We are a small firm that builds drones to order, usually one or two at a time, for forestry and fire services. They want an electric fixed-wing drone that takes off and lands vertically, finds young wildfires and drops extinguishing powder on them.

1. We expect to build 50 a year.
2. It carries four sealed powder canisters of up to 1.25 kg each and drops them singly on command. None may fall if power fails.
3. The canister is fixed: a 62 mm tube, 610 mm long, with four fins in an X reaching 90 mm from its axis. It hangs by a 4 mm cross bar, 43 mm above the axis, with 7 mm free between its cheeks. A 6 mm locating pin stands 51.5 mm behind the bar, its tip 52 mm above the axis.
4. It stays balanced and controllable with any of the canisters gone.
5. It cruises fully loaded for 1.4 hours at 800 W. Our chargers and ground equipment are for 45.6 V.
6. Take-off mass stays below 25 kg, the legal limit for our customers' permits.
7. Span is at most 3.5 m. For the van it comes apart into pieces no longer than 1.7 m.
8. Two people rig it on site in 15 minutes with hand keys. Apart from the batteries, they join no cables by hand.
9. It withstands 3 g in flight and 2 g on landing at full mass, and works from gravel and short grass.
10. It works from -10 to 40 °C and may stand in full sun.
11. Control and video reach 30 km.
12. One button on the aircraft and one remote control each stop every propeller, whatever the flight computer does. A person must be able to reach the button without passing through a propeller's disc.

## Design

**Hovering is what the wing must avoid**

I size everything at 25 kg, or 245 N. Four lift propellers, two of 24 inch and two of 22 inch, sweep 1.08 m². Ideal hover power is 245^1.5 / √(2 × 1.225 × 1.08) = 2,360 W, so I allow 4,100 W from the batteries. Two 6-cell packs of 32 Ah in series hold 45.6 × 32 = 1,460 Wh. A plain multicopter would empty them in 21 minutes, so a wing has to carry the cruise.

Tilting rotors would save motors, but each tilt joint becomes a flight-critical mechanism. I take fixed lift rotors and a separate pusher. The price is about 1.7 kg of lift motors, controllers and propellers that do nothing in cruise.

Cruise takes 800 × 1.4 = 1,120 Wh. The remaining 340 Wh gives five minutes of hover with the packs run flat, which is thin. The autopilot must be set to turn back in time to land with the usual fifth of the charge, 292 Wh. Beside the full cruise, take-off and landing so share 48 Wh, or 42 seconds of hover.

A front rotor lifts 61 N. At about 4,350 rpm I estimate that this takes 1.9 N m. The motor gives 60 / (2π × 190) × 70 A = 3.5 N m, so peak thrust is about 1.8 times the weight, or 110 N a rotor. The motors drive their propellers directly; a reducer would add wear and mass.

The rotors stand on two booms, 537 mm out and 514 mm ahead of and behind the centre. They lean outward by 4.5°, which gives yaw: 0.514 × sin 4.5° = 0.04 N m per newton. If both rotors of a boom turned the same way, extra thrust on one diagonal would get no help from propeller drag. The two rotors of each diagonal therefore turn alike, against the yaw that their lean gives, and their drag adds 1.9 / 61 = 0.03 N m per newton. Weak yaw I still carry into flight testing.

**A wing that comes off, and grows in the sun**

The wing has 0.87 m² within a 3.17 m span. With a lift coefficient of 1.2 it stalls at √(490 / (1.225 × 0.87 × 1.2)) = 19.6 m/s. At 23.5 m/s the margin would be only 1.2. More area would help, but adds drag and mass, so I cruise at 25.5 m/s, with the usual margin of 1.3.

Bought carbon tubes carry the bending. At 3 g a wing lifts 328 N, centred 0.66 m from its root: 216 N m. At the root seam I count on the 24.9 × 21 mm joiner alone, without the thin rear spar that crosses beside it. Its section modulus is 749 mm³, so it sees 290 MPa. Where the 20 × 17 mm outer spar leaves its bush, 97 N m on 375 mm³ gives 260 MPa. Both ignore the relief from the wing's own weight. A load test must prove the tubes.

A moulded carbon sandwich would make lighter skins, but each would be laid up and cured by hand. I vacuum-form ASA instead and accept the mass. A 0.9 mm ASA skin would buckle between ribs, so rigid foam is poured inside. ASA moves about 0.1 mm per metre and degree, and carbon hardly at all. The skins are therefore tied to the spars at the boom rib only, and slide elsewhere. From there to the winglet, 30 °C of cooling shrinks them by 2.8 mm; the winglet's socket leaves 4 mm.

The fuselage is two formed ASA shells, 1.6 mm thick, with 1.5° of draft. Their seam is lapped by strips, and two of the plywood frames hang from the wing's sleeves. Sculpted pieces are PA12, sintered from powder: at 50 sets a year that needs no moulds and allows hollow flaps with 0.9 mm walls. I keep prints within about 380 mm, so each boom is three prints on a 25 × 23 mm carbon tube. At peak thrust the tube sees 110 × 324.5 / 435 = 82 MPa at the pylon.

Nylon creeps under a screw and insulates a motor. Each lift motor therefore sits on a 4 mm aluminium plate, and its controller on a 2 mm one below. Both are clamped on aluminium sleeves through the nylon cup.

**Holding a canister without power**

A solenoid latch could hold each canister, but the weight would load its pin sideways. I use a stainless hook whose seat is an arc about its own pivot. The weight then pulls through the pivot and cannot turn it, with or without power. At 3 g the canister pulls with 37 N, and the squeezed foam in its saddles adds up to 17 N. With a friction of 0.3 at the 12 mm seat and the 2 mm pivot, opening takes 54 × 0.3 × 0.014 = 0.23 N m. The micro servo gives 0.3 N m steadily. A funnel guides the canister's pin, and foam in two saddles takes up the play.

Canisters hang 145 mm apart, so fins that reach 64 mm sideways pass each other. They balance 16 mm behind the rotor centre. I estimate the aircraft's balance point at 11 mm behind it, so dropping all four moves it by about 1 mm. With both canisters gone from one side, the roll moment is 1.25 × 9.81 × (0.273 + 0.418) = 8.5 N m. The booms cancel that in the hover with 16 N of difference.

**Tail, controls and feet**

A V-tail needs two surfaces and two servos where a cross tail needs three surfaces. At 34 m/s, where the wing can first pull 3 g, an aileron carries about 24 N and needs some 0.4 N m. Its servo gives 1.5 N m, through equal 22 mm levers and a pushrod. The surfaces turn on 3 mm carbon rods in plain bores and have no balance weights, so flutter and wear need testing.

Two legs under the booms and a fin under the tail make three feet. The fin keeps the pusher's tips about 47 mm above the ground. That clears only shorter grass, less what the feet sink in, and the pusher stays off until the aircraft has climbed.

**Power, leads and the stop**

The packs sit in the nose to balance the tail. A heavy-copper board under the front hatch fuses each wing and the tail separately. Leads run inside the wing, booms and tail, and part at blind-mate plugs. Spigots, dowels or tubes line up each joint before its contacts meet. Two short hoses join the airspeed probe to its sensor.

The stop is a 12 V loop through a button under the nose and a remote relay. When it opens, transistors cut the return of all five controllers. The front discs leave about 470 mm between them for an arm.

**Building and servicing it**

Frames and floor go into the lower shell, then the upper shell closes it. Wings, booms and tail are built apart. On site, eight thumb screws hold wings and tail panels, four larger ones with a key socket hold the booms, and four cap screws hold the tail. Batteries and electronics lift out through two hatches.

**Check against the brief**

- Canisters: size and load met. Release under load and with dirt, and the unpowered hold in vibration, are to be tested.
- Balance: met on paper for the hover. Yaw in the hover, and roll control in cruise with one side empty, are to be tested.
- 1.4 hours at 800 W: missed with the landing reserve; will the buyer accept five minutes less per extra minute of hover? The 800 W are to be tested. With 60% drive efficiency it needs a lift-to-drag ratio of 13, with canisters and stopped rotors in the air. This is my least certain figure, so the drag has to be summed before release.
- 45.6 V: met in the aircraft, with 2 × 22.8 V. Missed for the chargers, until a lead joins both packs in series.
- Mass: missed. The parts add up to about 24 kg with canisters of 1.1 kg, and to 24.6 kg with four of 1.25 kg. The leads come on top: 3.1 m of 8 AWG, 5.9 m of 10 AWG and 0.6 m of 6 AWG, at 100, 67 and 150 g a metre, weigh 0.8 kg, and the light ones about 0.1 kg. I therefore specify 25.5 kg. More than 0.5 kg must come off, as glue, paint and the power board's components are still to be weighed.
- Span: met, 3.17 m of 3.5 m. Longest piece: met, a wing with its rear spar is 1.53 m of 1.7 m.
- Rigging without loose cables: met. The 15 minutes are to be tested.
- 3 g and 2 g: to be tested. Before that, the legs and their screws have to be worked out for 2 × 245 = 490 N on whichever lands first.
- Gravel and grass: to be tested, with the pusher's 47 mm as the limit.
- Temperature: to be tested. At -10 °C the joiner can hold each root seam about 0.7 mm open, and the lock holes have 0.75 mm of play. Prints scatter by more than the difference, so the holes must grow. The packs' charge in the cold, and their heat and the glue's in full sun, are still to be worked out.
- 30 km: missed so far. The radio is rated for it, but the whips that screw into its four aerial sockets are still to be chosen for its band; to be tested as installed.
- Stop: both ways are laid out, and the button is clear of the discs, but the board's transistors are still to be chosen; to be tested.

The belly has open cooling slots, so I don't offer it for rain. Losing one lift rotor in the hover loses the aircraft. Spare rotors would add 1.7 kg, so people are kept 70 m clear of every hover instead, and nobody stands under or ahead of the run to cruise speed. The autopilot must be set to hover no higher than 20 m and no faster than 5 m/s, and to stop all drives within a second of losing its balance; that cut-off is to be tested. The aircraft is lightest without its canisters, at 20 kg. In this second, three rotors at peak thrust can then push it sideways with 3 × 110 / 20 = 16.5 m/s², which takes it 8 m and to 16.5 m/s. It then falls for 2 seconds, so it lands within 8 + 33 + 3 × 5 = 56 m; the rest is for wind. Will the buyer accept such a loss, and the 70 m?

The model that follows has no lighter build, wider lock holes, whips, charging lead or components on its power board yet. Next:

1. Bring the mass below 25 kg, first in the wing skins' 1.25 kg and the fuselage shells' 1.3 kg; permits rest on it, so release waits.
2. Get the buyer's answers on the cruise and on a lost rotor; release waits for them too.
3. Choose the whips, the charging lead and the board's components; release waits here as well.
4. Widen the lock holes, sum the drag, and work out the legs, the packs in cold and heat, and the glue in full sun, all before release.

design.py (build123d, millimetres) builds the pieces and their assembly, and ends with product, the parts list, where each made piece names the folder of its shop programs. Its other words: bodies: what moves as one, the first standing still; joins: how the copies of a body hold; joints: a tree, each at 0 in the pose drawn; loops: pins that close a linkage; followers: pushed along until they touch; cables: drawn only; order: each copy with the way it comes from, and how far; show: about six seconds of the product at work; yearly: how many are made in a year; spec: the ratings, loads, sizes and flows of such a product; drives: what moves each axis; tools: tool points with their payload; balances: it walks, flies, swims or balances. Part 1 of 4:

FILE: design.py
"""Fire-fighting VTOL fixed-wing drone: four lift rotors on two booms, a pusher, a V-tail and four canisters.

The nose points to -y and +x is the port side. Port pieces are drawn; starboard ones are their mirror images.
"""

import math
from bisect import bisect
from functools import cache
from itertools import accumulate, pairwise

from build123d import *


BOND, SNUG = 0.15, 0.05  # glue line; the same at the square edge of a frame
SEAM = BOND / 2  # a formed skin's share of a butt joint
SLIP = 0.3  # play on the diameter of a printed bore
PLUG_FLOAT, PLUG_WAY = 0.6, 9.5  # room round a connector half; a hole that passes a lead's plug

# Fuselage, about a datum that rises from the nose to the tail
DATUM_Z, DATUM_RISE = 231, 4
HULL = [  # station, half width, height above and below the datum, fullness above and below
    (-578, 8, 8, 8, 2, 2),
    (-572, 32, 29, 27, 2, 2.1),
    (-556, 58, 52, 47, 2.1, 2.2),
    (-525, 85, 75, 67, 2.2, 2.4),
    (-484, 105, 95, 81, 2.3, 2.6),
    (-420, 122, 115, 95, 2.35, 2.7),
    (-340, 133, 130, 104, 2.4, 2.7),
    (-220, 141, 141, 112, 2.4, 2.7),
    (-80, 143, 142, 116, 2.4, 2.7),
    (100, 140, 133, 113, 2.4, 2.7),
    (250, 130, 121, 104, 2.4, 2.6),
    (400, 113, 105, 90, 2.35, 2.5),
    (560, 90, 87, 73, 2.3, 2.3),
    (720, 66, 70, 57, 2.2, 2.2),
    (860, 48, 55, 45, 2.1, 2.1),
    (1000, 38, 41, 37, 2, 2),
    (1085, 34, 34, 34, 2, 2),
]
HULL_SKIN = 1.6
HULL_DRAFT = 1.5
STRIP, STRIP_Y = (20, 1.5), {"front": (-545, 8), "rear": (70, 533)}  # laps the shells' seam from inside, ahead of and behind the aerials
TAIL_JOINT, TAIL_END = 560, HULL[-1][0]
NOSE_CUT, TAIL_SPLICE = -575, 745  # bonded seams at the nose cap and in the printed tail cone

# Wing, in its own frame: x along the span from the root seam, z from the chord plane
ROOT_X, ROOT_Z, DIHEDRAL, INCIDENCE = 144, 297, 0.6, 0.5
PANEL = 1317  # root seam to the winglet, which is printed and bonded on
WING_ROOT = (-116, 208, 43)  # leading edge, trailing edge, thickness
WING_TIP = (-37, 191, 25)
CAMBER, EDGE = 0.018, 1.2  # share of the chord; thickness of a trailing edge
WING_SKIN = 0.9
LINER, LINER_X = (12, 0.8), (22, 1308)  # laps the skins' seam inside the leading edge: depth and thickness, both ends
WINGLET = [  # along the span, height, slope, leading edge, trailing edge, thickness
    (PANEL, 0, 0, *WING_TIP),
    (1350, 1, 6, -34, 191, 24),
    (1380, 7, 20, -22, 191, 22),
    (1405, 20, 37, 0, 191, 19),
    (1424, 40, 55, 38, 192, 15),
    (1435, 60, 66, 85, 194, 11),
    (1440, 73, 72, 124, 195, 7),
    (1441, 78, 74, 156, 196, 4),
]

# Booms, about their centre line, leaning outward with the motors
BOOM_X, BOOM_Z, CANT = 537, 270, 4.5
ROTOR_Y = 514
ARM = 324.5  # motor to pylon; a boom is three prints on a carbon tube
PYLON_END = ROTOR_Y - ARM
CUP_D, CUP_H, CUP_R = 110, 32, 14
ARM_ROWS = [(28, 39, 14.5), (50, 31, 15), (75, 26, 15.5), (110, 24, 16.5), (200, 24, 19), (ARM, 25, 21)]  # from the motor, half width, half height
PYLON_ROWS = [(-PYLON_END, 21), (-150, 21.5), (-122, 23), (-100, 28), (-75, 31), (110, 32), (155, 32), (178, 24), (PYLON_END, 21)]  # place, height
BOOM_FULL, BOOM_WALL = 3.2, 1.6
LEG_ROWS = [(0, -112, -66, 8), (245, -104, 22, 14)]  # above the foot, leading edge, trailing edge, thickness
FOOT_Y, FOOT, SOLE = -89, (13, 66, 5), 2

# V-tail, in a panel's frame: x along the panel from its root seam
TAIL_X, TAIL_Z, VEE = 60, 311, 34
TAIL_ROOT, TAIL_TIP, TAIL_SPAN = (781, 1039, 26), (917, 1080, 16), 410
TAIL_CAP = [(428, 926, 1081, 15), (446, 942, 1082, 14), (461, 968, 1082, 12), (471, 1005, 1082, 8), (475, 1045, 1081, 4)]
CAP_SETBACK = 0.08  # a tip's hollow falls back from the swept nose by this share of the span past the straight panel
FIN_ROWS = [(0, 942, 992, 8), (280, 822, 1000, 18)]  # the fin that is the third foot

# Propellers: radius, chord, leading edge ahead of the radius, its height, blade angle, thickness
LIFT_BLADE = [(9, 18, 9, 3, 0, 5), (28, 21, 11, 3.5, 5, 5), (48, 32, 14, 5, 12, 4.5), (75, 48, 17, 5, 19, 4.5), (105, 52, 18, 5, 16, 4),
              (160, 44, 16, 4.5, 11, 3.2), (220, 32, 13, 4, 8, 2.4), (262, 22, 10, 4, 7, 1.8), (275, 16, 7, 4, 6, 1.4), (280, 8, 3, 4, 6, 1)]
PUSH_BLADE = [(9, 20, 10, 6, 0, 9), (35, 22, 11, 10, 20, 7), (65, 35, 14, 15, 33, 6), (105, 43, 18, 15, 25, 5), (160, 37, 16, 12, 17, 4),
              (220, 24, 11, 9, 12, 2.6), (255, 14, 6, 7, 11, 1.8), (266, 7, 3, 6, 10, 1)]
ROTOR_POSE = {"front port": 12, "rear port": 19, "front starboard": -17, "rear starboard": -10}  # like hands on each diagonal, whose drag adds to the yaw from the motors' lean
PUSHER_POSE, LIFT_INCHES = 32, (24, 22)  # the front propellers are the larger

# Canisters and their holders, in the wing's frame
CAN_X, CAN_Z, CAN_D = (129, 274), -86, 62
CAN_NOSE, CAN_CAP, CAN_TAIL, CAN_END = -290, -254, 300, 322  # the tube runs between the fins, and balances under its lug
CAN_FIN = [(28, 135), (90, 200), (90, 312), (22, 305)]  # radius, place
PAD_Y, PAD_Z, PAD, PAD_SCREWS = 16, -18, (26, 104), 72  # a flat on a rib that reaches through the lower skin
HOLDER, SADDLE_Z, SADDLE_W = (64, 132, 3), -80, 71
HOOK_Z, HOOK_R, HOOK_W, HOOK_T, HOOK_HUB, HOOK_OPEN = -33, 12, 5.5, 3, 12, 70
HOOK_SEAT, HOOK_TIP = -102, (-122, 16.5)  # where the finger's arc ends; angle and radius of its point, which draws the lug up
PIVOT, CHEEK = (4, 12), (10, 3, 6.7)  # the hook's pin; width of the holder's two cheeks, and thickness of each
CRANK, CRANK_PIN, HOOK_SERVO_X = (-42, 10.5), (3, 10), 3.7  # angle and radius of the pin by which the servo turns the hook
LUG_D, LUG_GAP, LUG_CHEEK, HOLDER_LEAD_Y = 4, 7, (7, 2.5), 42
SADDLE_T, SADDLE_GAP, FOAM = 5, 1.5, (2, 100)  # a saddle's thickness and its gap to the canister; thickness and arc of the foam in that gap
CAN_PIN, FUNNEL, FUNNEL_ANGLE = (6, 21, 51.5), (19, 22, 15.5), 30  # a canister's pin: across, high, behind the lug; its funnel: mouth, outside, high

# Hatches: front and rear station, half width at the front, middle and rear, bow of the front and rear edge, place of a pin
HATCHES = {"front": (-484, -168, 96, 113, 108, 15, 7, (62, -194)), "rear": (256, 542, 80, 73, 54, 3, -3, (41, 519))}
HATCH_GAP, HATCH_R = 0.8, 14
RIM, RIM_T, RIM_FOOT = 7, 1.8, 9  # a rim reaches so far under hatch and skin; its wall; on a steep flank it ends so far below the hatch
SEAL, SEAL_GAP = (4, 3), 2  # width and free thickness of the foam on a rim, and the gap that it fills
HATCH_PIN, PIN_WAIST, PIN_BOSS = (3, 12, 6, 8), (2.2, 7.5), 3  # thread, its length, head across and high; the waist that keeps it in the hatch

# Fittings on the skin: station and height of each pad
ANTENNA_PADS, COMPASS_PAD = [(27, 376), (632, 361)], (185, 376)
ANTENNA, COMPASS, DECK_HOLE = (22, 50), (38, 17), 14
PROBE = (4, 130)
INLET_Y, INLET = range(-425, -379, 15), (36, 7)  # cooling slots in the belly
OUTLET_Y = range(596, 642, 15)
AERIALS, AERIAL_D = [(16, -10), (62, -10)], 6.5  # SMA sockets; the radio's whips are screwed on for flight
SWITCH_Y, SWITCH = -442, (12, 24)  # the arming and stop button, under the nose and between the rotors' discs: thread and depth

# Frames and floors
PLY, THIN_PLY, TAB, TAB_PLAY = 4, 3, 30, 0.2
FRAMES = {"nose": -456, "front": -140, "spar": -4, "rear": 236}  # rear face of each
FLOOR_Z, SHELF_Z, BEARER_X, BEARER_Z = -46, -44, 92, 46
FLOOR_TABS, SHELF_TABS = (-50, 50), (-28, 28)
BATTERY, STRAP_Y, STRAP = (78, 215, 92), (-405, -295), (20, 1.2)
PACK_SPACER = (4, 200, 84)  # foam between the packs, into which they may swell
PACK_PLUG, PACK_PINS, PACK_PLUG_Z = (34, 26, 16), (10, 13, 17), 68  # body; pins across, long and apart; above a pack's foot
TRAY, TRAY_SCREW = (150, -240), (66, -218)  # width, and the front edge that is the packs' rear stop; its screws
BOARD, BOARD_Y, BOARD_HOLES, STANDOFF = (120, 150, 2), -161, (110, 140), 8
PILOT_AT, PILOT, DAMPER = (0, 288), (94, 44, 14), (10, 6)
TAIL_FLANGE, TAIL_WEB = (25, 2), 4  # the tail frame's flange in the shells: length and wall
TAIL_PLUG_Z, TAIL_DOWEL, TAIL_DOWEL_X = 14, (8, 14), 56  # the dowels are home before the connector's pins meet
TAIL_SCREWS = [(side * x, z) for side in (1, -1) for x, z in ((82, 14), (68, -42))]
TAIL_SCREW, SCALLOP = (4, 14, 9, 0.8), (9.8, 6, 95)  # thread, length and captive washer; the groove in the tail stem: wide, seat and end behind the joint

# Carbon tubes: place, height, outside, bore
MAIN_TUBE, REAR_TUBE = (20, 305, 28, 25), (108, 302.5, 15, 12)
SLEEVE, JOINER, INNER_SPAR, REAR_SPAR = 286, (24.9, 21, 927), (145, 585), (11.9, 10, 60, 592)  # the joiner is trimmed to fit between the bushes
SPAR_Z, BUSH, BUSH_FLANGE = 4.2, (320, 441), (3, -6, 122)  # the flange: thickness, front and rear edge
OUTER_SPAR, TIP_SPAR = (20, 17, 325, 1010), (16.9, 15, 930, 1335)
BOOM_TUBE, TAIL_SPAR, TAIL_PIN = (25, 23, 936), (862, 12, 10, -55, 150), (950, 6, -25, 25)
HINGE_D, STRUT_ROD, AILERON_ROD, RUDDER_ROD = 3, 6, (677, 1324), (1, 421)
LOOM_Y, LOOM_Z, LOOM_D = 66, 303, 11
GROWTH = 4  # room at the end of a spar for the skins, which grow and shrink along it
PLUG, SIDE_PLUG, SMALL_PLUG = (40, 14, 10), (40, 22, 16), (14, 8, 8)  # length, width and depth of one half of a blind-mate connector
POWER_PIN, PLUG_FACE = (5, 8, 15), 0.3  # a power contact: across, long, off the middle; a half's face lies so far below its joint
EAR, EAR_Z = (4, 7.5, 8), (-3.9, -2.4)  # a half's ears: screw and end beside its body, width; their two faces

# Inside the wing
RIB_WEB, RIB_RIM, ROOT_RIB, HOLDER_RIB, BOOM_RIB = 2.5, 1.5, 18, 10, 28
FLAT_RIBS, FLAT_RIB_T = {"aileron": 678.5, "hinge": 1000.5}, 3
DUCT, SERVO_WAY_Y = (69, 5, 48, 14), 88  # the loom's way through the core: place, height and size; the aileron lead's way at the boom
WEB_Y, WEB_T, WEB_TAB, SPIGOT = 128, 2, 6, 8
FAIRING = [(-0.2, 0, 0, 0), (-9, 1, 1, 1), (-18, 6, 8, 4), (-30, 18, 22, 12), (-52, 40, 50, 23)]  # growth of nose, tail and thickness
BLISTER = (29, 56, 12, 6)  # place, length, height and width of the rib on a root fairing
BOOM_RIB_X, BOOM_SCREW_Y, SPIGOT_D, BOOM_GRIP, BOOM_PLUG = 393, (-22, 144), 14, 13.5, (60, -1)
SPIGOT_FLOAT, SPIGOT_LEAD = 0.8, 1.5  # the rear spigot's socket is a slot, for the scatter of two prints, and both tips stay as far clear
BOOM_PAD, BOOM_PAD_Z = (38, 22), -15  # two flats through the lower skin, on which the screws clamp the pylon
BOOM_KEY, ARM_DOWEL = (6, 10, 13), (4, 10, 4, 15, 13)  # a peg outboard of the front spigot that suits one wing only; the dowels that clock an arm: size, depth in the pylon and place
LOCK_X, WING_LOCKS, TAIL_LOCKS, TONGUE = 7, (-31, 131), (807, 913), (12, 9, 5)  # tongue: width, thickness, depth under the skin
LOCK_SCREW, BOOM_SCREW = (4, 12, 8, 7), (6, 22, 13, 14)  # thread, its length, head across and high
LOCK_HOLE, TONGUE_PLAY, BOOM_SCREW_KEY = 5.5, 0.6, (6, 4, 5)  # hexagon socket: across, deep, drilled

# Control surfaces
AILERON_X, HINGE_Y, HINGE_Z, COVE = 680, 141, 2.6, 5.5
RUDDER_X, RUDDER_Y, RUDDER_SWEEP, RUDDER_DROOP = (33, 410), 973, 7.6, 12
AILERON_SPLIT, PANEL_END = 998, 378  # bonded seams where the printer's room ends
AILERON_THROW, RUDDER_THROW = 20, 25
FLAP_WALL, PANEL_WALL, CONE_WALL, STRUT_WALL = 0.9, 1.0, 1.4, 1.5
HORN_X, RUDDER_HORN_X, LINK, HORN, HORN_T = 965, 115, 66, 22, 3  # horns along their hinges; servo shaft to hinge; lever of both
COVER, COVER_AT, COVER_R, COVER_Z, COVER_SCREWS = (58, 62, 2.5), (-15, -8), 5, -10.1, (51, 54)
SERVO, MICRO_SERVO = (15, 35, 30, 9, 5), (12, 23, 24, 6, 4.5)  # thick, long, high, shaft from the end, arm over the case
TAIL_PLUG_Y = 888

# Drives
MOTOR_Z, MOTOR_D, MOTOR_H, MOTOR_BOLTS, PLATE_BOLTS, PLATE_T, COOLER_T = 13, 84, 22, 35, 72, 4, 2
HUB, HUB_BOLTS, HUB_PILOT, CLAMP_T = (28, 7), 20, 10, 2
PUSHER_D, PUSHER_H, PUSHER_BOLTS, PUSHER_HUB, SHAFT = 63, 56, 30, (30, 12), 8
FIREWALL, FIREWALL_SCREW_Z = (61.8, 53, 12, 3), -7  # outside, bore, length, floor
FIREWALL_HOLES = (12, 10, 38)  # middle, vents and their circle
CONTROLLER, CUP_SLEEVE = (58, 30, 13), (6, 3.2, MOTOR_Z - PLATE_T + CUP_H // 2 - COOLER_T)
SINK_Y, SINK, SINK_FINS, SINK_SCREWS = 690, (50, 70, 3), (7, 5.5, 1.5, 12), (42, 56)  # under the tail stem; fins: count, pitch, thickness, height
CHANNEL_X, CHANNEL_D, NECK = 18, 8.6, (44, 74)  # cable ways beside a boom tube; the tube's socket in an arm
LEG_SEAT, LEG_FLANGE, LEG_SCREWS = -19.5, (31, 134, 5), (22, 96)
LEG_ROD, FIN_ROD = ((-97, 14), (-66, 246)), ((956, 20), (880, 280))  # both ends of each
FIN_FLOORS = (860, 950)  # cross walls in the tail cone over the fin

# Bought units
LIFT_STATOR, LIFT_SLOTS, LIFT_POLES, LIFT_BEARING = (74.6, 6.5, 10), 36, 42, (10, 19, 5)  # stator: across, above the foot, stack; bearing 6800
PUSHER_STATOR, PUSHER_SLOTS, PUSHER_POLES, PUSHER_BEARING = (52, 15, 30), 12, 14, (10, 19, 5)
AIR_GAP, MAGNET_T, LIFT_SEAT, PUSHER_SEAT = 0.5, 2, 24, 68
BELL_VENTS = (18, 8, 1, 15.5)  # slots round a lift motor's rim: count, length, height, place
ROD_END, PUSHROD = (12, 4.5, 8, 6, 21, 6.5), 40  # eye across and wide, ball across and wide, length, shank
BOXES = {"radio": ((90, 60, 20), (0, 345)), "position receiver": ((50, 60, 16), (-27, 410)), "servo distributor": ((44, 60, 16), (28, 410)),
         "servo regulator": ((46, 28, 14), (-26, 460)), "stop receiver": ((40, 28, 12), (26, 460)), "backup battery": ((68, 35, 15), (0, 497))}  # size, and place on the shelf
AIRSPEED, AIRSPEED_Z = (28, 22, 12), 28  # on the nose frame
LEAD_PLUG, LEAD_SOCKET = (5, 12, 8), 5  # the keyed plug of a light lead, and how deep it sits in a unit
LEAD_SOCKETS = {"autopilot": {"power": (-39, -9), "airspeed": (-27, -9), "compass": (27, -9), "position": (-39, 9), "radio": (27, 9), "servos": (39, 9)},
                "radio": {"data": (27, -18), "power": (15, 18)}, "position receiver": {"data": (-12, -20)}, "airspeed sensor": {"data": (-8, 0)},
                "servo distributor": {"starboard": (-13, -20), "port": (0, -20), "autopilot": (13, -20), "radio": (-13, 0), "tail": (0, 0),
                                      "regulator": (-13, 20), "backup": (0, 20), "stop": (13, 20)},
                "stop receiver": {"power": (10, 0), "loop": (-10, 0)}}
TERMINAL, TERMINAL_PINS = (13, 10), (5, 2.54, 1.475)  # a bolt terminal on the power board: square and height; its press-fit pins a side, their pitch and hole
OUTLET_TERMINALS, PACK_TERMINALS = ((10, 28, 46), -34), ((20, 42), 64)  # to both sides of the board's middle, and their row
BOARD_PLUGS = {"autopilot": (-25, -68), "servos": (-40, -58), "button": (44, -50), "remote": (54, -50)}
STOP_WAY = (86, -225)  # the button's lead comes up through the floor
HEADS = {("ISO4762", 2): (3.8, 2, 1.5), ("ISO4762", 3): (5.5, 3, 2.5), ("ISO4762", 4): (7, 4, 3), ("ISO7380", 3): (5.7, 1.65, 2), ("ISO7380", 4): (7.6, 2.2, 2.5),
         ("TAPPING", 2.2): (4.2, 1.8, 1.4)}  # across, high, key

BODY = Pos(0, 0, DATUM_Z) * Rot(DATUM_RISE, 0, 0)
WING = Pos(ROOT_X, 0, ROOT_Z) * Rot(0, -DIHEDRAL, 0) * Rot(-INCIDENCE, 0, 0)
BOOM = Pos(BOOM_X, 0, BOOM_Z) * Rot(0, CANT, 0)
TAIL = Pos(TAIL_X, 0, TAIL_Z) * Rot(0, -VEE, 0)
LEG_DROP = (BOOM_Z - FOOT[0] / 2 * math.sin(math.radians(CANT))) / math.cos(math.radians(CANT)) - SOLE
LEG_Y = sum(LEG_ROWS[1][1:3]) / 2
FIN_FOOT_Y = sum(FIN_ROWS[0][1:3]) / 2
LINER_PLACE = Pos(0, WING_ROOT[0] + LINER[0], 0) * Rot(0, 0, math.degrees(math.atan2(WING_TIP[0] - WING_ROOT[0], PANEL))) * Rot(90, 0, 0)
AILERON_HINGE = Pos(0, HINGE_Y, HINGE_Z)
RUDDER_HINGE = Pos(0, RUDDER_Y, 0) * Rot(0, 0, RUDDER_SWEEP)
LINKAGES = {"aileron": (AILERON_HINGE, HORN_X, 1.8, 3.5, 0), "ruddervator": (RUDDER_HINGE, RUDDER_HORN_X, 1.1, 1.8, RUDDER_DROOP)}  # hinge, horn, rise of the rod and of the cover, droop


# ---------------------------------------------------------------- outlines and lofts


def blend(a, b, share):
    return tuple(u + (v - u) * share for u, v in zip(a, b))


def between(rows, x):
    """The row at x, straight between its neighbours."""
    k = min(max(bisect([r[0] for r in rows], x) - 1, 0), len(rows) - 2)
    return blend(rows[k], rows[k + 1], (x - rows[k][0]) / (rows[k + 1][0] - rows[k][0]))


def faired(rows, count, sizes=3):
    """So many rows at even steps, on curves that pass through the given ones and never overshoot them."""
    steps = [math.hypot(b[0] - a[0], max(abs(v - u) for u, v in zip(a[1:sizes + 1], b[1:]))) for a, b in pairwise(rows)]
    rates = [[(v - u) / h for u, v in zip(a, b)] for (a, b), h in zip(pairwise(rows), steps)]
    slopes = [rates[0], *([2 * p * q / (p + q) if p * q > 0 else 0 for p, q in zip(a, b)] for a, b in pairwise(rates)), rates[-1]]
    run, out = [0, *accumulate(steps)], []
    for i in range(count):
        s = run[-1] * i / (count - 1)
        k = min(bisect(run, s) - 1, len(steps) - 1)
        t, h = (s - run[k]) / steps[k], steps[k]
        out.append(tuple((1 + 2 * t) * (1 - t) ** 2 * a + t * (1 - t) ** 2 * h * p + t * t * (3 - 2 * t) * b + t * t * (t - 1) * h * q
                         for a, b, p, q in zip(rows[k], rows[k + 1], slopes[k], slopes[k + 1])))
    return out


def shifted(line, by):
    """A plane line of points, moved square to itself toward its right hand."""
    out = []
    for k, (u, v) in enumerate(line):
        (u0, v0), (u1, v1) = line[max(k - 1, 0)], line[min(k + 1, len(line) - 1)]
        step = math.hypot(u1 - u0, v1 - v0)
        out.append((u + by * (v1 - v0) / step, v - by * (u1 - u0) / step))
    return out


def arch(half, high, full, count=16, draft=0.0):
    """Evenly spaced points (x, z) over a superellipse, from +half to -half."""
    lean, fine = math.tan(math.radians(draft)) * abs(high), []
    for k in range(401):
        c, rise = math.cos(k * math.pi / 400), math.sin(k * math.pi / 400) ** (2 / full) if 0 < k < 400 else 0
        fine.append(((half - lean * rise) * math.copysign(abs(c) ** (2 / full), c), high * rise))
    run = [0, *accumulate(math.dist(a, b) for a, b in pairwise(fine))]
    rows = [(s, *p) for s, p in zip(run, fine)]
    return [between(rows, run[-1] * k / count)[1:] for k in range(count + 1)]


def curve(points, closed=False):
    return Edge.make_spline([Vector(p) for p in points], periodic=closed, parameters=list(range(len(points) + closed)))


def shut(points):
    """A smooth line through the points, closed by a straight one."""
    return Wire([curve(points), Edge.make_line(points[-1], points[0])])


def oval(y, half, up, down, full_up, full_down, draft=0.0):
    points = arch(half, up, full_up, 12, draft)[:-1] + arch(half, -down, full_down, 12, draft)[:0:-1]
    return Wire([curve([(x, y, z) for x, z in points], closed=True)])


@cache
def hull_lines(inset):
    """Flank, spine and keel of the fuselage, so far under its paint."""
    rows = faired(HULL, 500)
    return [shifted([(r[0], r[k]) for r in rows], inset) for k in (1, 2, 3)]


def hull_row(y, inset=0.0):
    return (y, *(between(line, y)[1] for line in hull_lines(inset)), *between(HULL, y)[4:])


def hull_height(x, y, side=1, inset=0.0):
    """How far the skin lies above (side 1) or below (side -1) the datum."""
    row = hull_row(y, inset)
    return between(arch(row[1], side * row[2 + (side < 0)], row[4 + (side < 0)], 100, HULL_DRAFT)[::-1], x)[1]


def hull_width(y, z, inset=0.0):
    row, low = hull_row(y, inset), z < 0
    return between([(h, x) for x, h in arch(row[1], row[2 + low], row[4 + low], 100, HULL_DRAFT)[:51]], abs(z))[1]


@cache
def hull_half(side, inset=0.0, y0=-600, y1=TAIL_JOINT + 20, count=44):
    """The upper or lower half of the fuselage between two stations, with a skirt beyond the datum."""
    flank = [p for p in hull_lines(inset)[0] if y0 < p[0] < y1]
    run = [0, *accumulate(math.dist(a, b) for a, b in pairwise(flank))]
    sections = []
    for k in range(count + 1):
        y = between([(s, p[0]) for s, p in zip(run, flank)], run[-1] * k / count)[1]
        row = hull_row(y, inset)
        top = arch(row[1], side * row[2 + (side < 0)], row[4 + (side < 0)], 16, HULL_DRAFT)
        skirt = math.dist(top[0], top[1])
        flare = row[1] + skirt * math.tan(math.radians(HULL_DRAFT))
        sections.append(shut([(x, y, z) for x, z in [(flare, -side * skirt), *top, (-flare, -side * skirt)]]))
    return Solid.make_loft(sections)


@cache
def hull_ring(y0, y1, inset=0.0):
    """A length of the whole fuselage."""
    return Solid.make_loft([oval(*hull_row(y0 + (y1 - y0) * k / 7, inset), HULL_DRAFT) for k in range(8)])


def foil(lead, trail, thick, side, camber=0.0, inset=0.0, end=1.0, count=14):
    """Points (y, z) from nose to tail along the upper (1) or lower (-1) face of a four-digit aerofoil."""
    fine = []
    for k in range(count * 10 + 1):
        u = end * (k / count / 10) ** 2
        half = 5 * thick * (0.2969 * math.sqrt(u) - 0.126 * u - 0.3516 * u ** 2 + 0.2843 * u ** 3 - 0.1036 * u ** 4) + EDGE / 2 * u
        mean = camber * (trail - lead) * (1 - ((u - 0.4) / (0.4 if u < 0.4 else 0.6)) ** 2)
        fine.append((lead + u * (trail - lead), mean + side * half))
    return [(lead + inset, 0), *shifted(fine, side * inset)[10::10]]


def foil_loop(*sizes, **more):
    """Once round an aerofoil: from the tail over its back to the nose, and underneath to the tail."""
    return foil(*sizes, 1, **more)[:0:-1] + foil(*sizes, -1, **more)


def foil_wire(x, *sizes, **more):
    return shut([(x, y, z) for y, z in foil_loop(*sizes, **more)])


def wing_row(x):
    return blend(WING_ROOT, WING_TIP, x / PANEL)


def wing_height(x, y, side, inset=0.0):
    return between(foil(*wing_row(x), side, CAMBER, inset, count=60), y)[1]


def wing_body(x0, x1, inset=0.0, end=1.0):
    return Solid.make_loft([foil_wire(x, *wing_row(x), camber=CAMBER, inset=inset, end=end) for x in (x0, x1)], ruled=True)


def winglet_body(rows, inset=0.0, end=1.0):
    return Solid.make_loft([Pos(x, 0, z) * Rot(0, -slope, 0) * foil_wire(0, *sizes, camber=CAMBER, inset=inset, end=end) for x, z, slope, *sizes in rows])


def tail_row(x):
    return blend(TAIL_ROOT, TAIL_TIP, x / TAIL_SPAN)


def tail_height(x, y):
    return between(foil(*tail_row(x), 1, count=60), y)[1]


def panel_body(x0, x1, inset=0.0, end=1.0):
    return Solid.make_loft([foil_wire(x, *tail_row(x), inset=inset, end=end) for x in (x0, x1)], ruled=True)


def strut_body(rows, z0, z1, inset=0.0, end=1.0):
    """An upright blade: a leg or the fin."""
    return Solid.make_loft([Rot(0, -90, 0) * foil_wire(z, *between(rows, z)[1:], inset=inset, end=end) for z in (z0, z1)], ruled=True)


def arm_body(y0, y1, inset=0.0):
    rows = faired(ARM_ROWS, 60, 2)
    places = [between(rows, y0 + (y1 - y0) * k / 13) for k in range(14)]
    return Solid.make_loft([oval(y, half - inset, high - inset, high - inset, BOOM_FULL, BOOM_FULL) for y, half, high in places])


def pylon_body():
    half, low = ARM_ROWS[-1][1:]
    return Solid.make_loft([oval(y, half, high, low, BOOM_FULL + (high - low) / 10, BOOM_FULL) for y, high in faired(PYLON_ROWS, 18, 1)])


def blade_body(rows):
    """A blade along -x that lifts toward +z when it turns anticlockwise."""
    return Solid.make_loft([Pos(0, -lead, high) * Rot(-angle, 0, 0) * foil_wire(-r, 0, chord, thick, camber=2 * CAMBER, count=6)
                            for r, chord, lead, high, angle, thick in faired(rows, 20, 1)])


def sided(place, side):
    """A place on the port side (1), or its mirror image on the starboard side (-1)."""
    plane, flip = Plane(place), lambda v: Vector(side * v.X, v.Y, v.Z)
    return Location(Plane(flip(plane.origin), flip(plane.x_dir) * side, flip(plane.z_dir)))


def block(xs, ys, zs):
    return Solid.make_box(xs[1] - xs[0], ys[1] - ys[0], zs[1] - zs[0], Plane((xs[0], ys[0], zs[0])))


def peg(d, a, b):
    return Solid.make_cylinder(d / 2, (Vector(b) - Vector(a)).length, Plane(a, z_dir=Vector(b) - Vector(a)))


def dowel(d, a, b, lead=0.8):
    """A peg with a lead-in at b."""
    long = math.dist(a, b)
    return Plane(a, z_dir=Vector(b) - Vector(a)).location * spin((0, 0), (d / 2, 0), (d / 2, long - lead), (d / 2 - lead, long), (0, long))


def socket(d, a, b, lead=0.6):
    """A bore to b, with a lead-in at its mouth a."""
    long = math.dist(a, b)
    return Plane(a, z_dir=Vector(b) - Vector(a)).location * spin((0, -1), (d / 2 + lead, -1), (d / 2 + lead, 0), (d / 2, lead), (d / 2, long), (0, long))


def spin(*corners):
    """A profile of radii and heights, turned about z."""
    return Solid.revolve(Face(Wire.make_polygon([(r, 0, z) for r, z in corners])), 360, Axis.Z)


def cut(*solids):
    add(list(solids), mode=Mode.SUBTRACT)


def keep(solid):
    add(solid, mode=Mode.INTERSECT)


def point(place, *xyz):
    return tuple((place * Pos(*xyz)).position)


def on_body(y, z):
    """Station and height above the datum of a place in the aircraft."""
    return point(BODY.inverse(), 0, y, z)[1:]


def hull_place(x, y, side=1, inset=0.0):
    """A frame on the skin of the fuselage, with z pointing out."""
    z = lambda dx, dy: hull_height(x + dx, y + dy, side, inset)
    out = Vector(z(-1, 0) - z(1, 0), z(0, -1) - z(0, 1), 2) * side
    return Location(Plane((x, y, z(0, 0)), x_dir=Vector(0, 1, 0).cross(out) * side, z_dir=out))


def flank_place(y, z):
    """A frame on the port flank of the fuselage, with z pointing out."""
    out = Vector(2, hull_width(y - 1, z) - hull_width(y + 1, z), hull_width(y, z - 1) - hull_width(y, z + 1))
    return Location(Plane((hull_width(y, z), y, z), x_dir=Vector(0, 0, 1).cross(out), z_dir=out))


def hatch_pins(name):
    x, y = HATCHES[name][7]
    return [hull_place(side * x, y) for side in (1, -1)]


def hatch_plan(name, grow=0.0):
    y0, y1, front, middle, rear, front_bow, rear_bow, _ = HATCHES[name]
    corners = [(front, y0), (middle, (y0 + y1) / 2), (rear, y1), (0, y1 - rear_bow), (-rear, y1), (-middle, (y0 + y1) / 2), (-front, y0), (0, y0 - front_bow), (front, y0)]
    sharp = Face(Wire([Edge.make_three_point_arc(*corners[k:k + 3]) for k in (0, 2, 4, 6)]))
    outline = sharp.fillet_2d(HATCH_R, sharp.vertices()).outer_wire()
    return Face(outline.offset_2d(grow) if grow else outline)


def hatch_prism(name, grow):
    return Solid.extrude(hatch_plan(name, grow), (0, 0, 150))


def hatch_hull(name, inset):
    """The upper half of the fuselage round a hatch; the deeper it lies, the longer it is, so that it cuts cleanly."""
    return hull_half(1, inset, HATCHES[name][0] - 28 - inset, HATCHES[name][1] + 15 + inset, 18)


def strip_x(y, depth=0.0):
    """Half the fuselage's width at a seam strip's outer face, or so far inside it."""
    return min(hull_width(y, z, HULL_SKIN + SNUG + depth) for z in (-STRIP[0] / 2, STRIP[0] / 2))


def strip_line(name, depth=0.0):
    y0, y1 = STRIP_Y[name]
    return shifted([(strip_x(y), y) for y in (y0 + (y1 - y0) * (k / 24) ** 1.5 for k in range(25))], -depth)


def flank_holes():
    """Station, height and diameter of the holes under a root fairing: two sleeves, and a way behind each group of contacts."""
    ways = [(LOOM_Y + k * POWER_PIN[2], LOOM_Z, LOOM_D) for k in (-1, 0, 1)]
    return [(*on_body(y, z), d + 1) for y, z, d in (MAIN_TUBE[:3], REAR_TUBE[:3], *ways)]


def deck_holes():
    """Stations of the holes under the front antenna and the compass."""
    return [on_body(y, z - 6)[0] for y, z in (ANTENNA_PADS[0], COMPASS_PAD)]


def wing_half(side, inset=0.0):
    """The upper or lower half of a wing panel, with a skirt beyond the chord plane."""
    sections = []
    for x in (-20, PANEL + 20):
        line = [(x, y, z) for y, z in foil(*wing_row(x), side, CAMBER, inset, end=1.06)]
        nose, tail = (x, line[0][1] - 0.3, -side * 4), line[-1]
        corners = [tail, (x, tail[1] + 1, -side * 9), (x, nose[1] - 0.3, -side * 9), nose]
        sections.append(Wire([curve([nose, *line]), *[Edge.make_line(a, b) for a, b in pairwise(corners)]]))
    return Solid.make_loft(sections, ruled=True)


def skin_holes(side):
    """Middle, width, length and corner radius of each opening in a wing skin."""
    if side > 0:
        rounds = [*[(BOOM_RIB_X, y, SPIGOT_D + 2) for y in BOOM_SCREW_Y], *[(*point(lock, 0, 0, -WING_SKIN / 2)[:2], LOCK_HOLE) for lock in wing_locks()]]
        return [(x, y, d, d, d / 2) for x, y, d in rounds]
    return [*[(x, PAD_Y, PAD[0] + 1.5, PAD[1] + 1.5, 5) for x in CAN_X], *[(BOOM_RIB_X, y, BOOM_PAD[0] + 1.5, BOOM_PAD[1] + 1.5, 5) for y in BOOM_SCREW_Y],
            (BOOM_RIB_X, BOOM_PLUG[0], *[size + 1.5 for size in boom_well()], 4.5),
            (*point(servo_bay("aileron"), *COVER_AT, COVER_Z)[:2], COVER[0] + 1.5, COVER[1] + 1.5, COVER_R + 0.75)]


def skin_plan():
    return [(0, WING_ROOT[0] - 20), (PANEL, WING_ROOT[0] - 20), (PANEL, HINGE_Y - COVE), (AILERON_X, HINGE_Y - COVE), (AILERON_X, wing_row(AILERON_X)[1]), (0, WING_ROOT[1])]


def lock_places(height, stations):
    """Frames on the back of a wing or tail panel where its thumb screws bear."""
    return [Pos(LOCK_X, y, height(y)) * Rot(math.degrees(math.atan2(height(y + 1) - height(y - 1), 2)), 0, 0) for y in stations]


def wing_locks():
    return lock_places(lambda y: wing_height(LOCK_X, y, 1), WING_LOCKS)


def tail_locks():
    return lock_places(lambda y: tail_height(LOCK_X, y), TAIL_LOCKS)


def tongue(play=0.0):
    wide, thick, deep = TONGUE
    bar = block((-LOCK_X - 8, wide / 2 + play), (-wide / 2 - play, wide / 2 + play), (-deep - thick - play, -deep + min(play, 0.15)))
    return bar if play else bar.chamfer(1, None, bar.edges().group_by(Axis.X)[-1])


def cross_tube(tube, d, x0, x1, form=peg):
    """A tube that runs straight across the aircraft, in the wing's frame."""
    return WING.inverse() * form(d, (ROOT_X + x0, *tube[:2]), (ROOT_X + x1, *tube[:2]))


def plug_room(size, grow):
    """The room of a connector half whose face lies on z = 0, with its length along y."""
    return block((-size[1] / 2 - grow, size[1] / 2 + grow), (-size[0] / 2 - grow, size[0] / 2 + grow), (-size[2] - (grow > 1) * grow, 0.5 * (grow < 1)))


def plug_seat(size):
    """A small connector half's pocket, and the way for its wires through the shoulder behind it."""
    return plug_room(size, PLUG_FLOAT - 0.2).fuse(block((1 - size[1] / 2, size[1] / 2 - 1), (3 - size[0] / 2, size[0] / 2 - 3), (-size[2] - 5, -1)))


def ear_screws(size):
    return [Pos(side * (size[1] / 2 + EAR[0]), 0, EAR_Z[1]) for side in (1, -1)]


def joint_boss(size):
    """The wall round a large connector half, and the blocks for the screws in its ears."""
    reach = size[1] / 2 + EAR[1] + 2
    return plug_room(size, 2.4).fuse(block((-reach, reach), (-EAR[2] / 2 - 2.4, EAR[2] / 2 + 2.4), (-11.5, 0)))


def joint_seat(size, behind=8.0):
    """A large connector half's pocket, the ledges that its ears are screwed to, and so much room behind it."""
    (long, wide, deep), reach = size, size[1] / 2 + EAR[1] + PLUG_FLOAT
    pocket = block((-wide / 2 - PLUG_FLOAT, wide / 2 + PLUG_FLOAT), (-long / 2 - PLUG_FLOAT, long / 2 + PLUG_FLOAT), (-deep - behind, 1))
    ears = block((-reach, reach), (-EAR[2] / 2 - PLUG_FLOAT, EAR[2] / 2 + PLUG_FLOAT), (EAR_Z[0], 1))
    return pocket.fuse(ears, *[screw * peg(1.7, (0, 0, 0), (0, 0, -7.8)) for screw in ear_screws(size)])


def boom_well():
    """Size of the opening under the boom's socket, along and across the span."""
    return SIDE_PLUG[0] + 2, SIDE_PLUG[1] + 2 * EAR[1] + 2


def nose_room(behind):
    """The liner's share of the wing, and so much behind it."""
    return LINER_PLACE * block((-30, PANEL + 30), (-40, 40), (-behind, 40))


def boom_seat(y):
    """Height of the boss that a boom screw bears on."""
    return round(wing_height(BOOM_RIB_X, y - SPIGOT_D / 2 * (y > 0), 1) + 1, 1)


def servo_bay(surface):
    """A frame on a servo's shaft, in the middle of its arm; x runs along the shaft and z away from its cover."""
    hinge, x, rod, cover, _ = LINKAGES[surface]
    return hinge * Pos(x, 0, 0) * Rot(rod, 0, 0) * Pos(0, -LINK, 0) * Rot(cover - rod, 0, 0)


def cover_screws():
    return [(COVER_AT[0] + a * COVER_SCREWS[0] / 2, COVER_AT[1] + b * COVER_SCREWS[1] / 2) for a in (-1, 1) for b in (-1, 1)]


def plaque(wide, long, r, z0, z1, at=(0, 0)):
    box = block((at[0] - wide / 2, at[0] + wide / 2), (at[1] - long / 2, at[1] + long / 2), (z0, z1))
    return box.fillet(r, box.edges().filter_by(Axis.Z))


def bay_frame():
    """The rim that a servo cover is screwed to, with a boss at each corner."""
    return plaque(COVER[0] + 12, COVER[1] + 12, 8, COVER_Z - 4, COVER_Z + COVER[2] + 2.2, COVER_AT).fuse(*[peg(7, (x, y, COVER_Z), (x, y, 0)) for x, y in cover_screws()])


def bay_cuts():
    seat = COVER_Z + COVER[2]
    return [plaque(COVER[0] + 0.6, COVER[1] + 0.6, COVER_R + 0.3, COVER_Z - 6, seat, COVER_AT), plaque(43, 52, 2, COVER_Z, 0, COVER_AT),
            *[peg(1.7, (x, y, COVER_Z), (x, y, 1)) for x, y in cover_screws()]]


def servo_ears(size):
    """Where the holes of a servo's ears lie along its case, and how deep their underside lies below its arm."""
    _, long, _, shaft, arm = size
    return (shaft - long - 3.5, shaft + 3.5), arm + 8


def flap_row(surface, x):
    """Nose radius, chord and drop of the trailing edge of a control surface, x along its hinge."""
    if surface == "aileron":
        return (wing_height(x, HINGE_Y, 1) - wing_height(x, HINGE_Y, -1)) / 2 - 0.1, wing_row(x)[1] - HINGE_Y, HINGE_Z
    span, y, _ = point(RUDDER_HINGE, x, 0, 0)
    return tail_height(span, y) - 0.1, tail_row(span)[1] - y, 0


def flap_body(surface, x0, x1, wall=0.0):
    sections = []
    for x in (x0, x1):
        r, chord, drop = flap_row(surface, x)
        short = 8 * bool(wall)
        half, lean = EDGE / 2 + (r - EDGE / 2) * short / chord - wall, math.asin((r - EDGE / 2) / chord)
        r, y, z, turn = r - wall, chord - short, -drop * (1 - short / chord), drop / chord
        top, bottom = (x, r * math.sin(lean + turn), r * math.cos(lean + turn)), (x, r * math.sin(lean - turn), -r * math.cos(lean - turn))
        corners = [bottom, (x, y, z - half), (x, y, z + half), top]
        sections.append(Wire([Edge.make_three_point_arc(top, (x, -r, 0), bottom), *[Edge.make_line(a, b) for a, b in pairwise(corners)]]))
    return Solid.make_loft(sections, ruled=True)


def rudder_cove():
    """The room in which a ruddervator swings."""
    x0, x1 = RUDDER_X[0] - 1, RUDDER_X[1] + 1
    cone = Solid.make_cone(*(flap_row("ruddervator", x)[0] + 0.6 for x in (x0, x1)), x1 - x0, Plane.YZ.offset(x0))
    return RUDDER_HINGE * cone.fuse(block((x0, x1), (-5, 90), (-20, 20)))


def strut_rod(ends, d, first=0.0, last=1.0):
    return peg(d, (0, *blend(*ends, first)), (0, *blend(*ends, last)))


# ---------------------------------------------------------------- fuselage

RISING = (Align.CENTER, Align.CENTER, Align.MIN)


def handed(make):
    """Gives a port piece's function a first argument: side 1 is the piece as drawn, side -1 its mirror image."""
    port = cache(make)

    def either(side, *which):
        drawn = port(*which)
        if side > 0:
            return drawn
        with BuildPart() as starboard:
            add(drawn)
            mirror(about=Plane.YZ, mode=Mode.REPLACE)
        return starboard.part
    return either


def make_upper_shell():
    with BuildPart() as shell:
        add(hull_half(1))
        cut(hull_half(1, HULL_SKIN))
        keep(block((-150, 150), (NOSE_CUT + SEAM, TAIL_JOINT - SEAM), (SEAM, 150)))
        with BuildSketch():
            add([hatch_plan(name, HATCH_GAP) for name in HATCHES])
            with Locations(*[(0, y) for y in deck_holes()]):
                Circle(DECK_HOLE / 2)
        extrude(amount=150, dir=(0, 0, 1), mode=Mode.SUBTRACT)
        cut(*[peg(d, (-150, y, z), (150, y, z)) for y, z, d in flank_holes()])
    return shell.part


def make_lower_shell():
    with BuildPart() as shell:
        add(hull_half(-1))
        cut(hull_half(-1, HULL_SKIN))
        keep(block((-150, 150), (NOSE_CUT + SEAM, TAIL_JOINT - SEAM), (-150, -SEAM)))
        with BuildSketch():
            with Locations(*[(0, y) for y in INLET_Y]):
                SlotOverall(*INLET)
        extrude(amount=-150, mode=Mode.SUBTRACT)
        cut(*[sided(flank_place(*at), side) * peg(AERIAL_D, (0, 0, 2), (0, 0, -5)) for at in AERIALS for side in (1, -1)])
        cut(hull_place(0, SWITCH_Y, -1) * peg(SWITCH[0] + 0.5, (0, 0, 2), (0, 0, -5)))
    return shell.part


def make_nose_cap():
    """Carries the pitot probe; its flange is shut in between the two shells."""
    tip = HULL[0][0]
    with BuildPart() as cap:
        add([peg(13, (0, tip - 2, 0), (0, tip + 1, 0)), dowel(20, (0, NOSE_CUT - 1, 0), (0, NOSE_CUT + 12, 0))])
        for side, heights in ((1, (0, 60)), (-1, (-60, 0))):
            add(hull_half(side) & block((-60, 60), (tip - 1, NOSE_CUT), heights))
            add(hull_half(side, HULL_SKIN + BOND) & block((-60, 60), (NOSE_CUT, NOSE_CUT + 6), heights) & peg(42, (0, tip, 0), (0, NOSE_CUT + 7, 0)))
        with BuildSketch(Plane.XZ.offset(-NOSE_CUT)):  # blunts the rim
            Circle(30)
            Ellipse(22.5, 19.3, mode=Mode.SUBTRACT)
        extrude(amount=3, mode=Mode.SUBTRACT)
        cut(socket(6 + SLIP, (0, tip - 2, 0), (0, NOSE_CUT + 13, 0)))
    return cap.part


def make_hatch(name):
    """A shell with a tongue that hooks under the rim's front; two captive pins hold its rear, and are the knobs that lift it."""
    edge = HATCHES[name][0] - HATCHES[name][5] + RIM
    under = lambda y, depth: (y, hull_height(10, y, 1, depth))
    sill = under(edge, HULL_SKIN + SEAL_GAP + RIM_T)[1]
    with BuildPart() as hatch:
        add(hatch_hull(name, 0))
        cut(hatch_hull(name, HULL_SKIN))
        keep(hatch_prism(name, 0))
        with BuildSketch(Plane.YZ):  # tongue
            Polygon((edge - 5.5, sill - 6), (edge + 2, sill - 6), under(edge + 20, 0.8), under(edge + 9, 0.8), (edge + 0.3, sill), align=None)
        extrude(amount=10, both=True)
        add([pin * peg(9, (0, 0, -1), (0, 0, -PIN_BOSS)) for pin in hatch_pins(name)])
        cut(*[pin * peg(4, (0, 0, 2), (0, 0, -5)) for pin in hatch_pins(name)])
    return hatch.part


def make_rim(name):
    """A stepped frame under the skin, all round a hatch: the land for its seal, and two lugs for its pins"""
    top, land, (y0, y1, front, middle, rear, _, _, (x, y)) = HULL_SKIN + BOND, HULL_SKIN + SEAL_GAP, HATCHES[name]
    edge = Edge.make_three_point_arc((front, y0), (middle, (y0 + y1) / 2), (rear, y1))
    foot = [(p.Y, hull_height(p.X + HATCH_GAP, p.Y, 1, top) - RIM_FOOT) for p in (edge @ (k / 6) for k in range(7))]
    with BuildPart() as rim:
        add(hull_half(1, top))
        keep(hatch_prism(name, RIM + HATCH_GAP))
        cut(hatch_hull(name, land + RIM_T), hatch_hull(name, top + RIM_T).cut(hatch_prism(name, HATCH_GAP + RIM_T)))
        cut(hatch_prism(name, HATCH_GAP).cut(hatch_hull(name, land)))
        with BuildSketch(Plane.YZ):
            Polygon((y0 - 40, -50), (y1 + 40, -50), (y1 + 40, foot[-1][1]), *foot[::-1], (y0 - 40, foot[0][1]), align=None)
        extrude(amount=150, both=True, mode=Mode.SUBTRACT)
        with BuildSketch():
            add(hatch_plan(name, -RIM))
            with Locations(*[(side * x, y + 15) for side in (1, -1)]):
                SlotCenterToCenter(30, 18, rotation=90, mode=Mode.SUBTRACT)
        extrude(amount=150, dir=(0, 0, 1), mode=Mode.SUBTRACT)
        add([pin * peg(9, (0, 0, -PIN_BOSS), (0, 0, -HATCH_PIN[1] - 1.5)) for pin in hatch_pins(name)])
        cut(*[pin * peg(4, (0, 0, 0), (0, 0, -16)) for pin in hatch_pins(name)])
    return rim.part


def make_pad(station, high, compass=False):
    """A level seat on the spine, with a spigot in the skin."""
    skin = Pos(0, -station, -high) * BODY * hull_half(1, -BOND, station - 40, station + 60, 5)
    with BuildPart() as pad:
        with BuildSketch(Plane.XY.offset(-12)):
            RectangleRounded(COMPASS[0] + 4, COMPASS[0] + 4, 9) if compass else Circle(ANTENNA[0] / 2 + 5)
        extrude(amount=12)
        fillet(pad.edges().group_by(Axis.Z)[-1], 2)
        cut(skin)
        add(dowel(DECK_HOLE - 1.2, (0, 0, -1), (0, 0, -11)))
        Hole(PLUG_WAY / 2 if compass else 3.5)
    return pad.part


def make_frame(name):
    """A bulkhead, x across the fuselage, y up and z toward the nose."""
    station = FRAMES[name]
    row = min((hull_row(y, HULL_SKIN + SNUG) for y in (station, station - PLY)), key=lambda r: r[1] + r[2])
    slot = lambda long, thick: Rectangle(long + TAB_PLAY, thick + TAB_PLAY, mode=Mode.SUBTRACT)
    windows = {"nose": [(0, -8, 130, 50, 15)],
               "front": [(0, FLOOR_Z + 70, 190, 140, 6), (0, 110, 90, 16, 7), (0, -80, 120, 34, 14)],
               "spar": [(0, 40, 150, 130, 30), (0, -78, 130, 34, 14), *[(x, -12, 28, 60, 12) for x in (-108, 108)]],
               "rear": [(0, 34, 150, 116, 36), (0, -74, 100, 26, 12), *[(x, -10, 22, 56, 10) for x in (-101, 101)]]}[name]
    with BuildPart() as frame:
        with BuildSketch():
            with BuildLine():
                Spline(*arch(row[1], row[2], row[4], 24, HULL_DRAFT))
                Spline(*arch(row[1], -row[3], row[5], 24, HULL_DRAFT))
            make_face()
            Rectangle(2 * min(strip_x(y, STRIP[1] + BOND) for y in (station, station - PLY)), 400, mode=Mode.INTERSECT)  # passes between the seam strips
            for x, y, wide, high, r in windows:
                with Locations((x, y)):
                    RectangleRounded(wide, high, r, mode=Mode.SUBTRACT)
            if name == "nose":  # ends below the hatch, as the batteries' stop
                with Locations((0, 90)):
                    Rectangle(300, 100, mode=Mode.SUBTRACT)
                with Locations((-110, 40), (110, 40)):
                    RectangleRounded(50, 54, 6, mode=Mode.SUBTRACT)
                with Locations(*[(x, FLOOR_Z - PLY / 2) for x in FLOOR_TABS]):
                    slot(TAB, PLY)
            if name == "front":  # the floor's tabs drop into the sill
                with Locations(*[(x, FLOOR_Z) for x in FLOOR_TABS]):
                    Rectangle(TAB + TAB_PLAY, 2 * PLY, mode=Mode.SUBTRACT)
            if name == "spar":
                with Locations(*[(x, FLOOR_Z + THIN_PLY / 2) for x in FLOOR_TABS]):
                    slot(TAB + 0.3, THIN_PLY + 0.1)
            if name in ("spar", "rear"):
                with Locations(*[(x, BEARER_Z) for x in (-BEARER_X, BEARER_X)]):
                    slot(PLY, TAB)
            if name == "rear":
                with Locations(*[(x, SHELF_Z - THIN_PLY / 2) for x in SHELF_TABS]):
                    slot(TAB, THIN_PLY)
        extrude(amount=PLY, dir=(0, 0, 1))
    return frame.part


TAIL_SOCKET = Pos(0, TAIL_JOINT, TAIL_PLUG_Z) * Rot(-90, 0, 0) * Rot(0, 0, 90)

TAIL_DOWELS = [(side * TAIL_DOWEL_X, TAIL_PLUG_Z) for side in (1, -1)]


def make_tail_frame():
    """Shuts the fuselage with a flange bonded into both shells; carries the tail's inserts, dowel sockets and connector"""
    (long, wall), y1, inset = TAIL_FLANGE, TAIL_JOINT, HULL_SKIN + BOND
    d, proud = TAIL_DOWEL
    bosses = [*[peg(11, (x, y1, z), (x, y1 - 12, z)) for x, z in TAIL_SCREWS], *[peg(d + 6, (x, y1, z), (x, y1 - proud, z)) for x, z in TAIL_DOWELS], TAIL_SOCKET * joint_boss(PLUG)]
    with BuildPart() as frame:
        add(hull_ring(y1 - long, y1, inset))
        cut(hull_ring(y1 - long - 1, y1 - TAIL_WEB, inset + wall).cut(*bosses))
        cut(Pos(0, 0, 40) * hatch_prism("rear", RIM + HATCH_GAP + 0.5))
        with BuildSketch(Plane.XZ.offset(-y1)):
            with Locations((0, 54)):
                RectangleRounded(76, 36, 14)
            with Locations((0, -21)):
                RectangleRounded(104, 30, 14)
            with Locations(*[(x, SHELF_Z - THIN_PLY / 2) for x in SHELF_TABS]):
                Rectangle(TAB + 2 * SLIP, THIN_PLY + SLIP)
            with Locations(TAIL_DOWELS[1]):
                SlotCenterToCenter(2 * SPIGOT_FLOAT, d + SLIP)
        extrude(amount=proud + 1, mode=Mode.SUBTRACT)
        cut(*[socket(d + SLIP, (x, y1, z), (x, y1 - proud - 1, z), 1) for x, z in TAIL_DOWELS], *[peg(5, (x, y1 + 1, z), (x, y1 - 13, z)) for x, z in TAIL_SCREWS])
        cut(TAIL_SOCKET * joint_seat(PLUG))
    return frame.part


def make_battery_floor():
    y0, y1 = FRAMES["nose"], FRAMES["front"] - PLY
    edge = [(hull_width(y, FLOOR_Z - PLY, HULL_SKIN + SNUG), y) for y in (y0 + (y1 - y0) * k / 8 for k in range(9))]
    with BuildPart() as floor:
        with BuildSketch():
            with BuildLine():
                for side in (1, -1):
                    Spline(*[(side * x, y) for x, y in edge])
                for x, y in (edge[0], edge[-1]):
                    Line((x, y), (-x, y))
            make_face()
            with Locations(*[(x, y) for x in FLOOR_TABS for y in (y0, y1)]):
                Rectangle(TAB, 2 * PLY)
            with Locations(*[(side * (BATTERY[0] + PACK_SPACER[0] / 2 + 2), y) for side in (1, -1) for y in STRAP_Y]):
                SlotOverall(STRAP[0] + 7, 5, rotation=90, mode=Mode.SUBTRACT)
            with Locations(*[(x, y) for x in (-40, 40) for y in (sum(STRAP_Y) / 2, STRAP_Y[1] + 45)]):
                RectangleRounded(50, 46, 12, mode=Mode.SUBTRACT)
            with Locations((0, BOARD_Y - 23)):
                RectangleRounded(BOARD[0] + 10, 46, 8, mode=Mode.SUBTRACT)
            with Locations(STOP_WAY):
                Circle(PLUG_WAY / 2, mode=Mode.SUBTRACT)
            with Locations(*[(side * TRAY_SCREW[0], TRAY_SCREW[1]) for side in (1, -1)]):
                Circle(2, mode=Mode.SUBTRACT)
        extrude(amount=-PLY, dir=(0, 0, 1))
    return floor.part


def make_avionics_tray():
    wide, y0 = TRAY
    y1 = FRAMES["spar"] - PLY
    with BuildPart() as tray:
        with BuildSketch():
            with Locations((0, (y0 + y1) / 2)):
                RectangleRounded(wide, y1 - y0, 6)
            with Locations(*[(x, y1) for x in FLOOR_TABS]):
                Rectangle(TAB, 2 * PLY)
            with Locations((0, BOARD_Y)):
                RectangleRounded(90, 124, 12, mode=Mode.SUBTRACT)
                with GridLocations(*BOARD_HOLES, 2, 2):
                    Circle(1.7, mode=Mode.SUBTRACT)
            with Locations((0, y1 - 40)):
                RectangleRounded(110, 50, 12, mode=Mode.SUBTRACT)
            with Locations(*[(side * TRAY_SCREW[0], TRAY_SCREW[1]) for side in (1, -1)]):
                Circle(1.8, mode=Mode.SUBTRACT)
        extrude(amount=THIN_PLY)
    return tray.part


def make_radio_shelf():
    y0, y1 = FRAMES["rear"], TAIL_JOINT - TAIL_WEB
    (wide, *_), (_, strap) = BOXES["backup battery"]
    with BuildPart() as shelf:
        with BuildSketch():
            Polygon((-62, y0), (62, y0), (50, y1), (-50, y1), align=None)
            with Locations(*[(x, y) for x in SHELF_TABS for y in (y0, y1)]):
                Rectangle(TAB, 2 * PLY)
            with Locations((0, y1 - 21)):
                RectangleRounded(70, 22, 10, mode=Mode.SUBTRACT)
            with Locations(*[(side * (wide / 2 + 2), strap) for side in (1, -1)]):
                SlotOverall(STRAP[0] + 7, 5, rotation=90, mode=Mode.SUBTRACT)
        extrude(amount=-THIN_PLY)
    return shelf.part


def make_bearer():
    """Hangs the frames on the wing sleeves."""
    y0, y1, low = FRAMES["spar"], FRAMES["rear"] - PLY, BEARER_Z - TAB / 2 - 5
    with BuildPart() as bearer:
        with BuildSketch(Plane.YZ):
            Polygon((y0, low), (y1, low), (y1, 66), (125, 84), (45, 96), (y0, 96), align=None)
            with Locations((y0, BEARER_Z), (y1, BEARER_Z)):
                Rectangle(2 * PLY, TAB)
            for y, z, d in flank_holes():
                with Locations((y, z)):
                    Circle((d - 0.8) / 2, mode=Mode.SUBTRACT)
            with Locations((175, BEARER_Z + 2)):
                SlotOverall(74, 22, mode=Mode.SUBTRACT)
        extrude(amount=PLY / 2, both=True)
    return bearer.part


def make_nut_block():
    with BuildPart() as nut:
        Cylinder(7, 8, align=RISING)
        Hole(2)
    return nut.part


ROOT_PLUG = Pos(0, LOOM_Y, LOOM_Z - ROOT_Z) * Rot(0, 90, 0)


@handed
def make_root_fairing():
    """Blends the wing into the flank, and carries the sleeves' ends, the socket and two tongues."""
    lead, trail, thick = WING_ROOT
    flare = Solid.make_loft([foil_wire(x, lead - nose, trail + tail, thick + more, camber=CAMBER) for x, nose, tail, more in FAIRING])
    bosses = [*[cross_tube(tube, tube[2] + 5, -70, 0) for tube in (MAIN_TUBE, REAR_TUBE)], ROOT_PLUG * joint_boss(PLUG), *[lock * tongue(2) for lock in wing_locks()]]
    y, long, high, wide = BLISTER
    with BuildPart() as fairing:
        with BuildSketch(Plane.YZ.offset(-wide - 1)):
            with Locations((y, wing_height(0, y, 1) - 1)):
                Ellipse(long / 2, high + 1)
        extrude(amount=wide)
        fillet(fairing.edges().filter_by(GeomType.ELLIPSE), wide / 3)
        add(flare)
        cut(Solid.make_loft([foil_wire(x, *WING_ROOT, camber=CAMBER, inset=2.2, end=0.9) for x in (-60, -3)], ruled=True).cut(*bosses))
        add([lock * tongue() for lock in wing_locks()])
        cut(WING.inverse() * BODY * hull_half(1, -BOND, -190, 290, 10))
        cut(*[cross_tube(tube, tube[2] + SLIP, FAIRING[0][0], -70, socket) for tube in (MAIN_TUBE, REAR_TUBE)], ROOT_PLUG * joint_seat(PLUG, 16))
        cut(*[lock * peg(5, (0, 0, 0), (0, 0, -16)) for lock in wing_locks()])
    return fairing.part


# ---------------------------------------------------------------- wing

RIB_INSET = WING_SKIN + BOND


@handed
def make_wing_skin(face):
    """The upper (1) or lower (-1) skin."""
    with BuildPart() as skin:
        add(wing_half(face))
        cut(wing_half(face, WING_SKIN))
        with BuildSketch(Plane.XY.offset(face * SEAM)) as plan:
            Polygon(*skin_plan(), align=None)
            fillet(plan.vertices().sort_by_distance((AILERON_X, HINGE_Y - COVE, 0))[0], 2)
        extrude(amount=40, dir=(0, 0, face), mode=Mode.INTERSECT)
        for x, y, wide, long, r in skin_holes(face):
            cut(plaque(wide, long, r, -30, 0, (x, y)) if face < 0 else peg(wide, (x, y, 0), (x, y, 30)))
    return skin.part


def flanged_rib(x0, x1, bosses):
    """A web at x0 with a rim all round for the skins; the bosses stay standing."""
    return wing_body(x0, x1, RIB_INSET, 0.92).cut(wing_body(x0 + RIB_WEB, x1 + 1, RIB_INSET + RIB_RIM, 0.86).cut(*bosses))


def tube_bosses(x0, x1):
    return [cross_tube(MAIN_TUBE, MAIN_TUBE[2] + 5, x0, x1), cross_tube(REAR_TUBE, REAR_SPAR[0] + 5, x0, x1)]


def tube_bores(x0, x1):
    return [cross_tube(MAIN_TUBE, MAIN_TUBE[2] + SLIP, x0, x1, socket), cross_tube(REAR_TUBE, REAR_SPAR[0] + SLIP, x0, x1, socket)]


@handed
def make_root_rib():
    plug = ROOT_PLUG * Rot(0, 180, 0)
    locks = [lock * block((-10, 14), (-9, 9), (-16.5, 2)) for lock in wing_locks()]
    with BuildPart() as rib:
        add(flanged_rib(0, ROOT_RIB, [*tube_bosses(0, ROOT_RIB + 3), plug * joint_boss(PLUG), *locks]))
        cut(*tube_bores(0, ROOT_RIB + 2), plug * joint_seat(PLUG), peg(20, (-1, -72, 3), (5, -72, 3)))
        cut(*[lock * tongue(TONGUE_PLAY) for lock in wing_locks()])
        cut(*[lock * peg(LOCK_HOLE, (0, 0, 1), (0, 0, -6)) for lock in wing_locks()])
    return rib.part
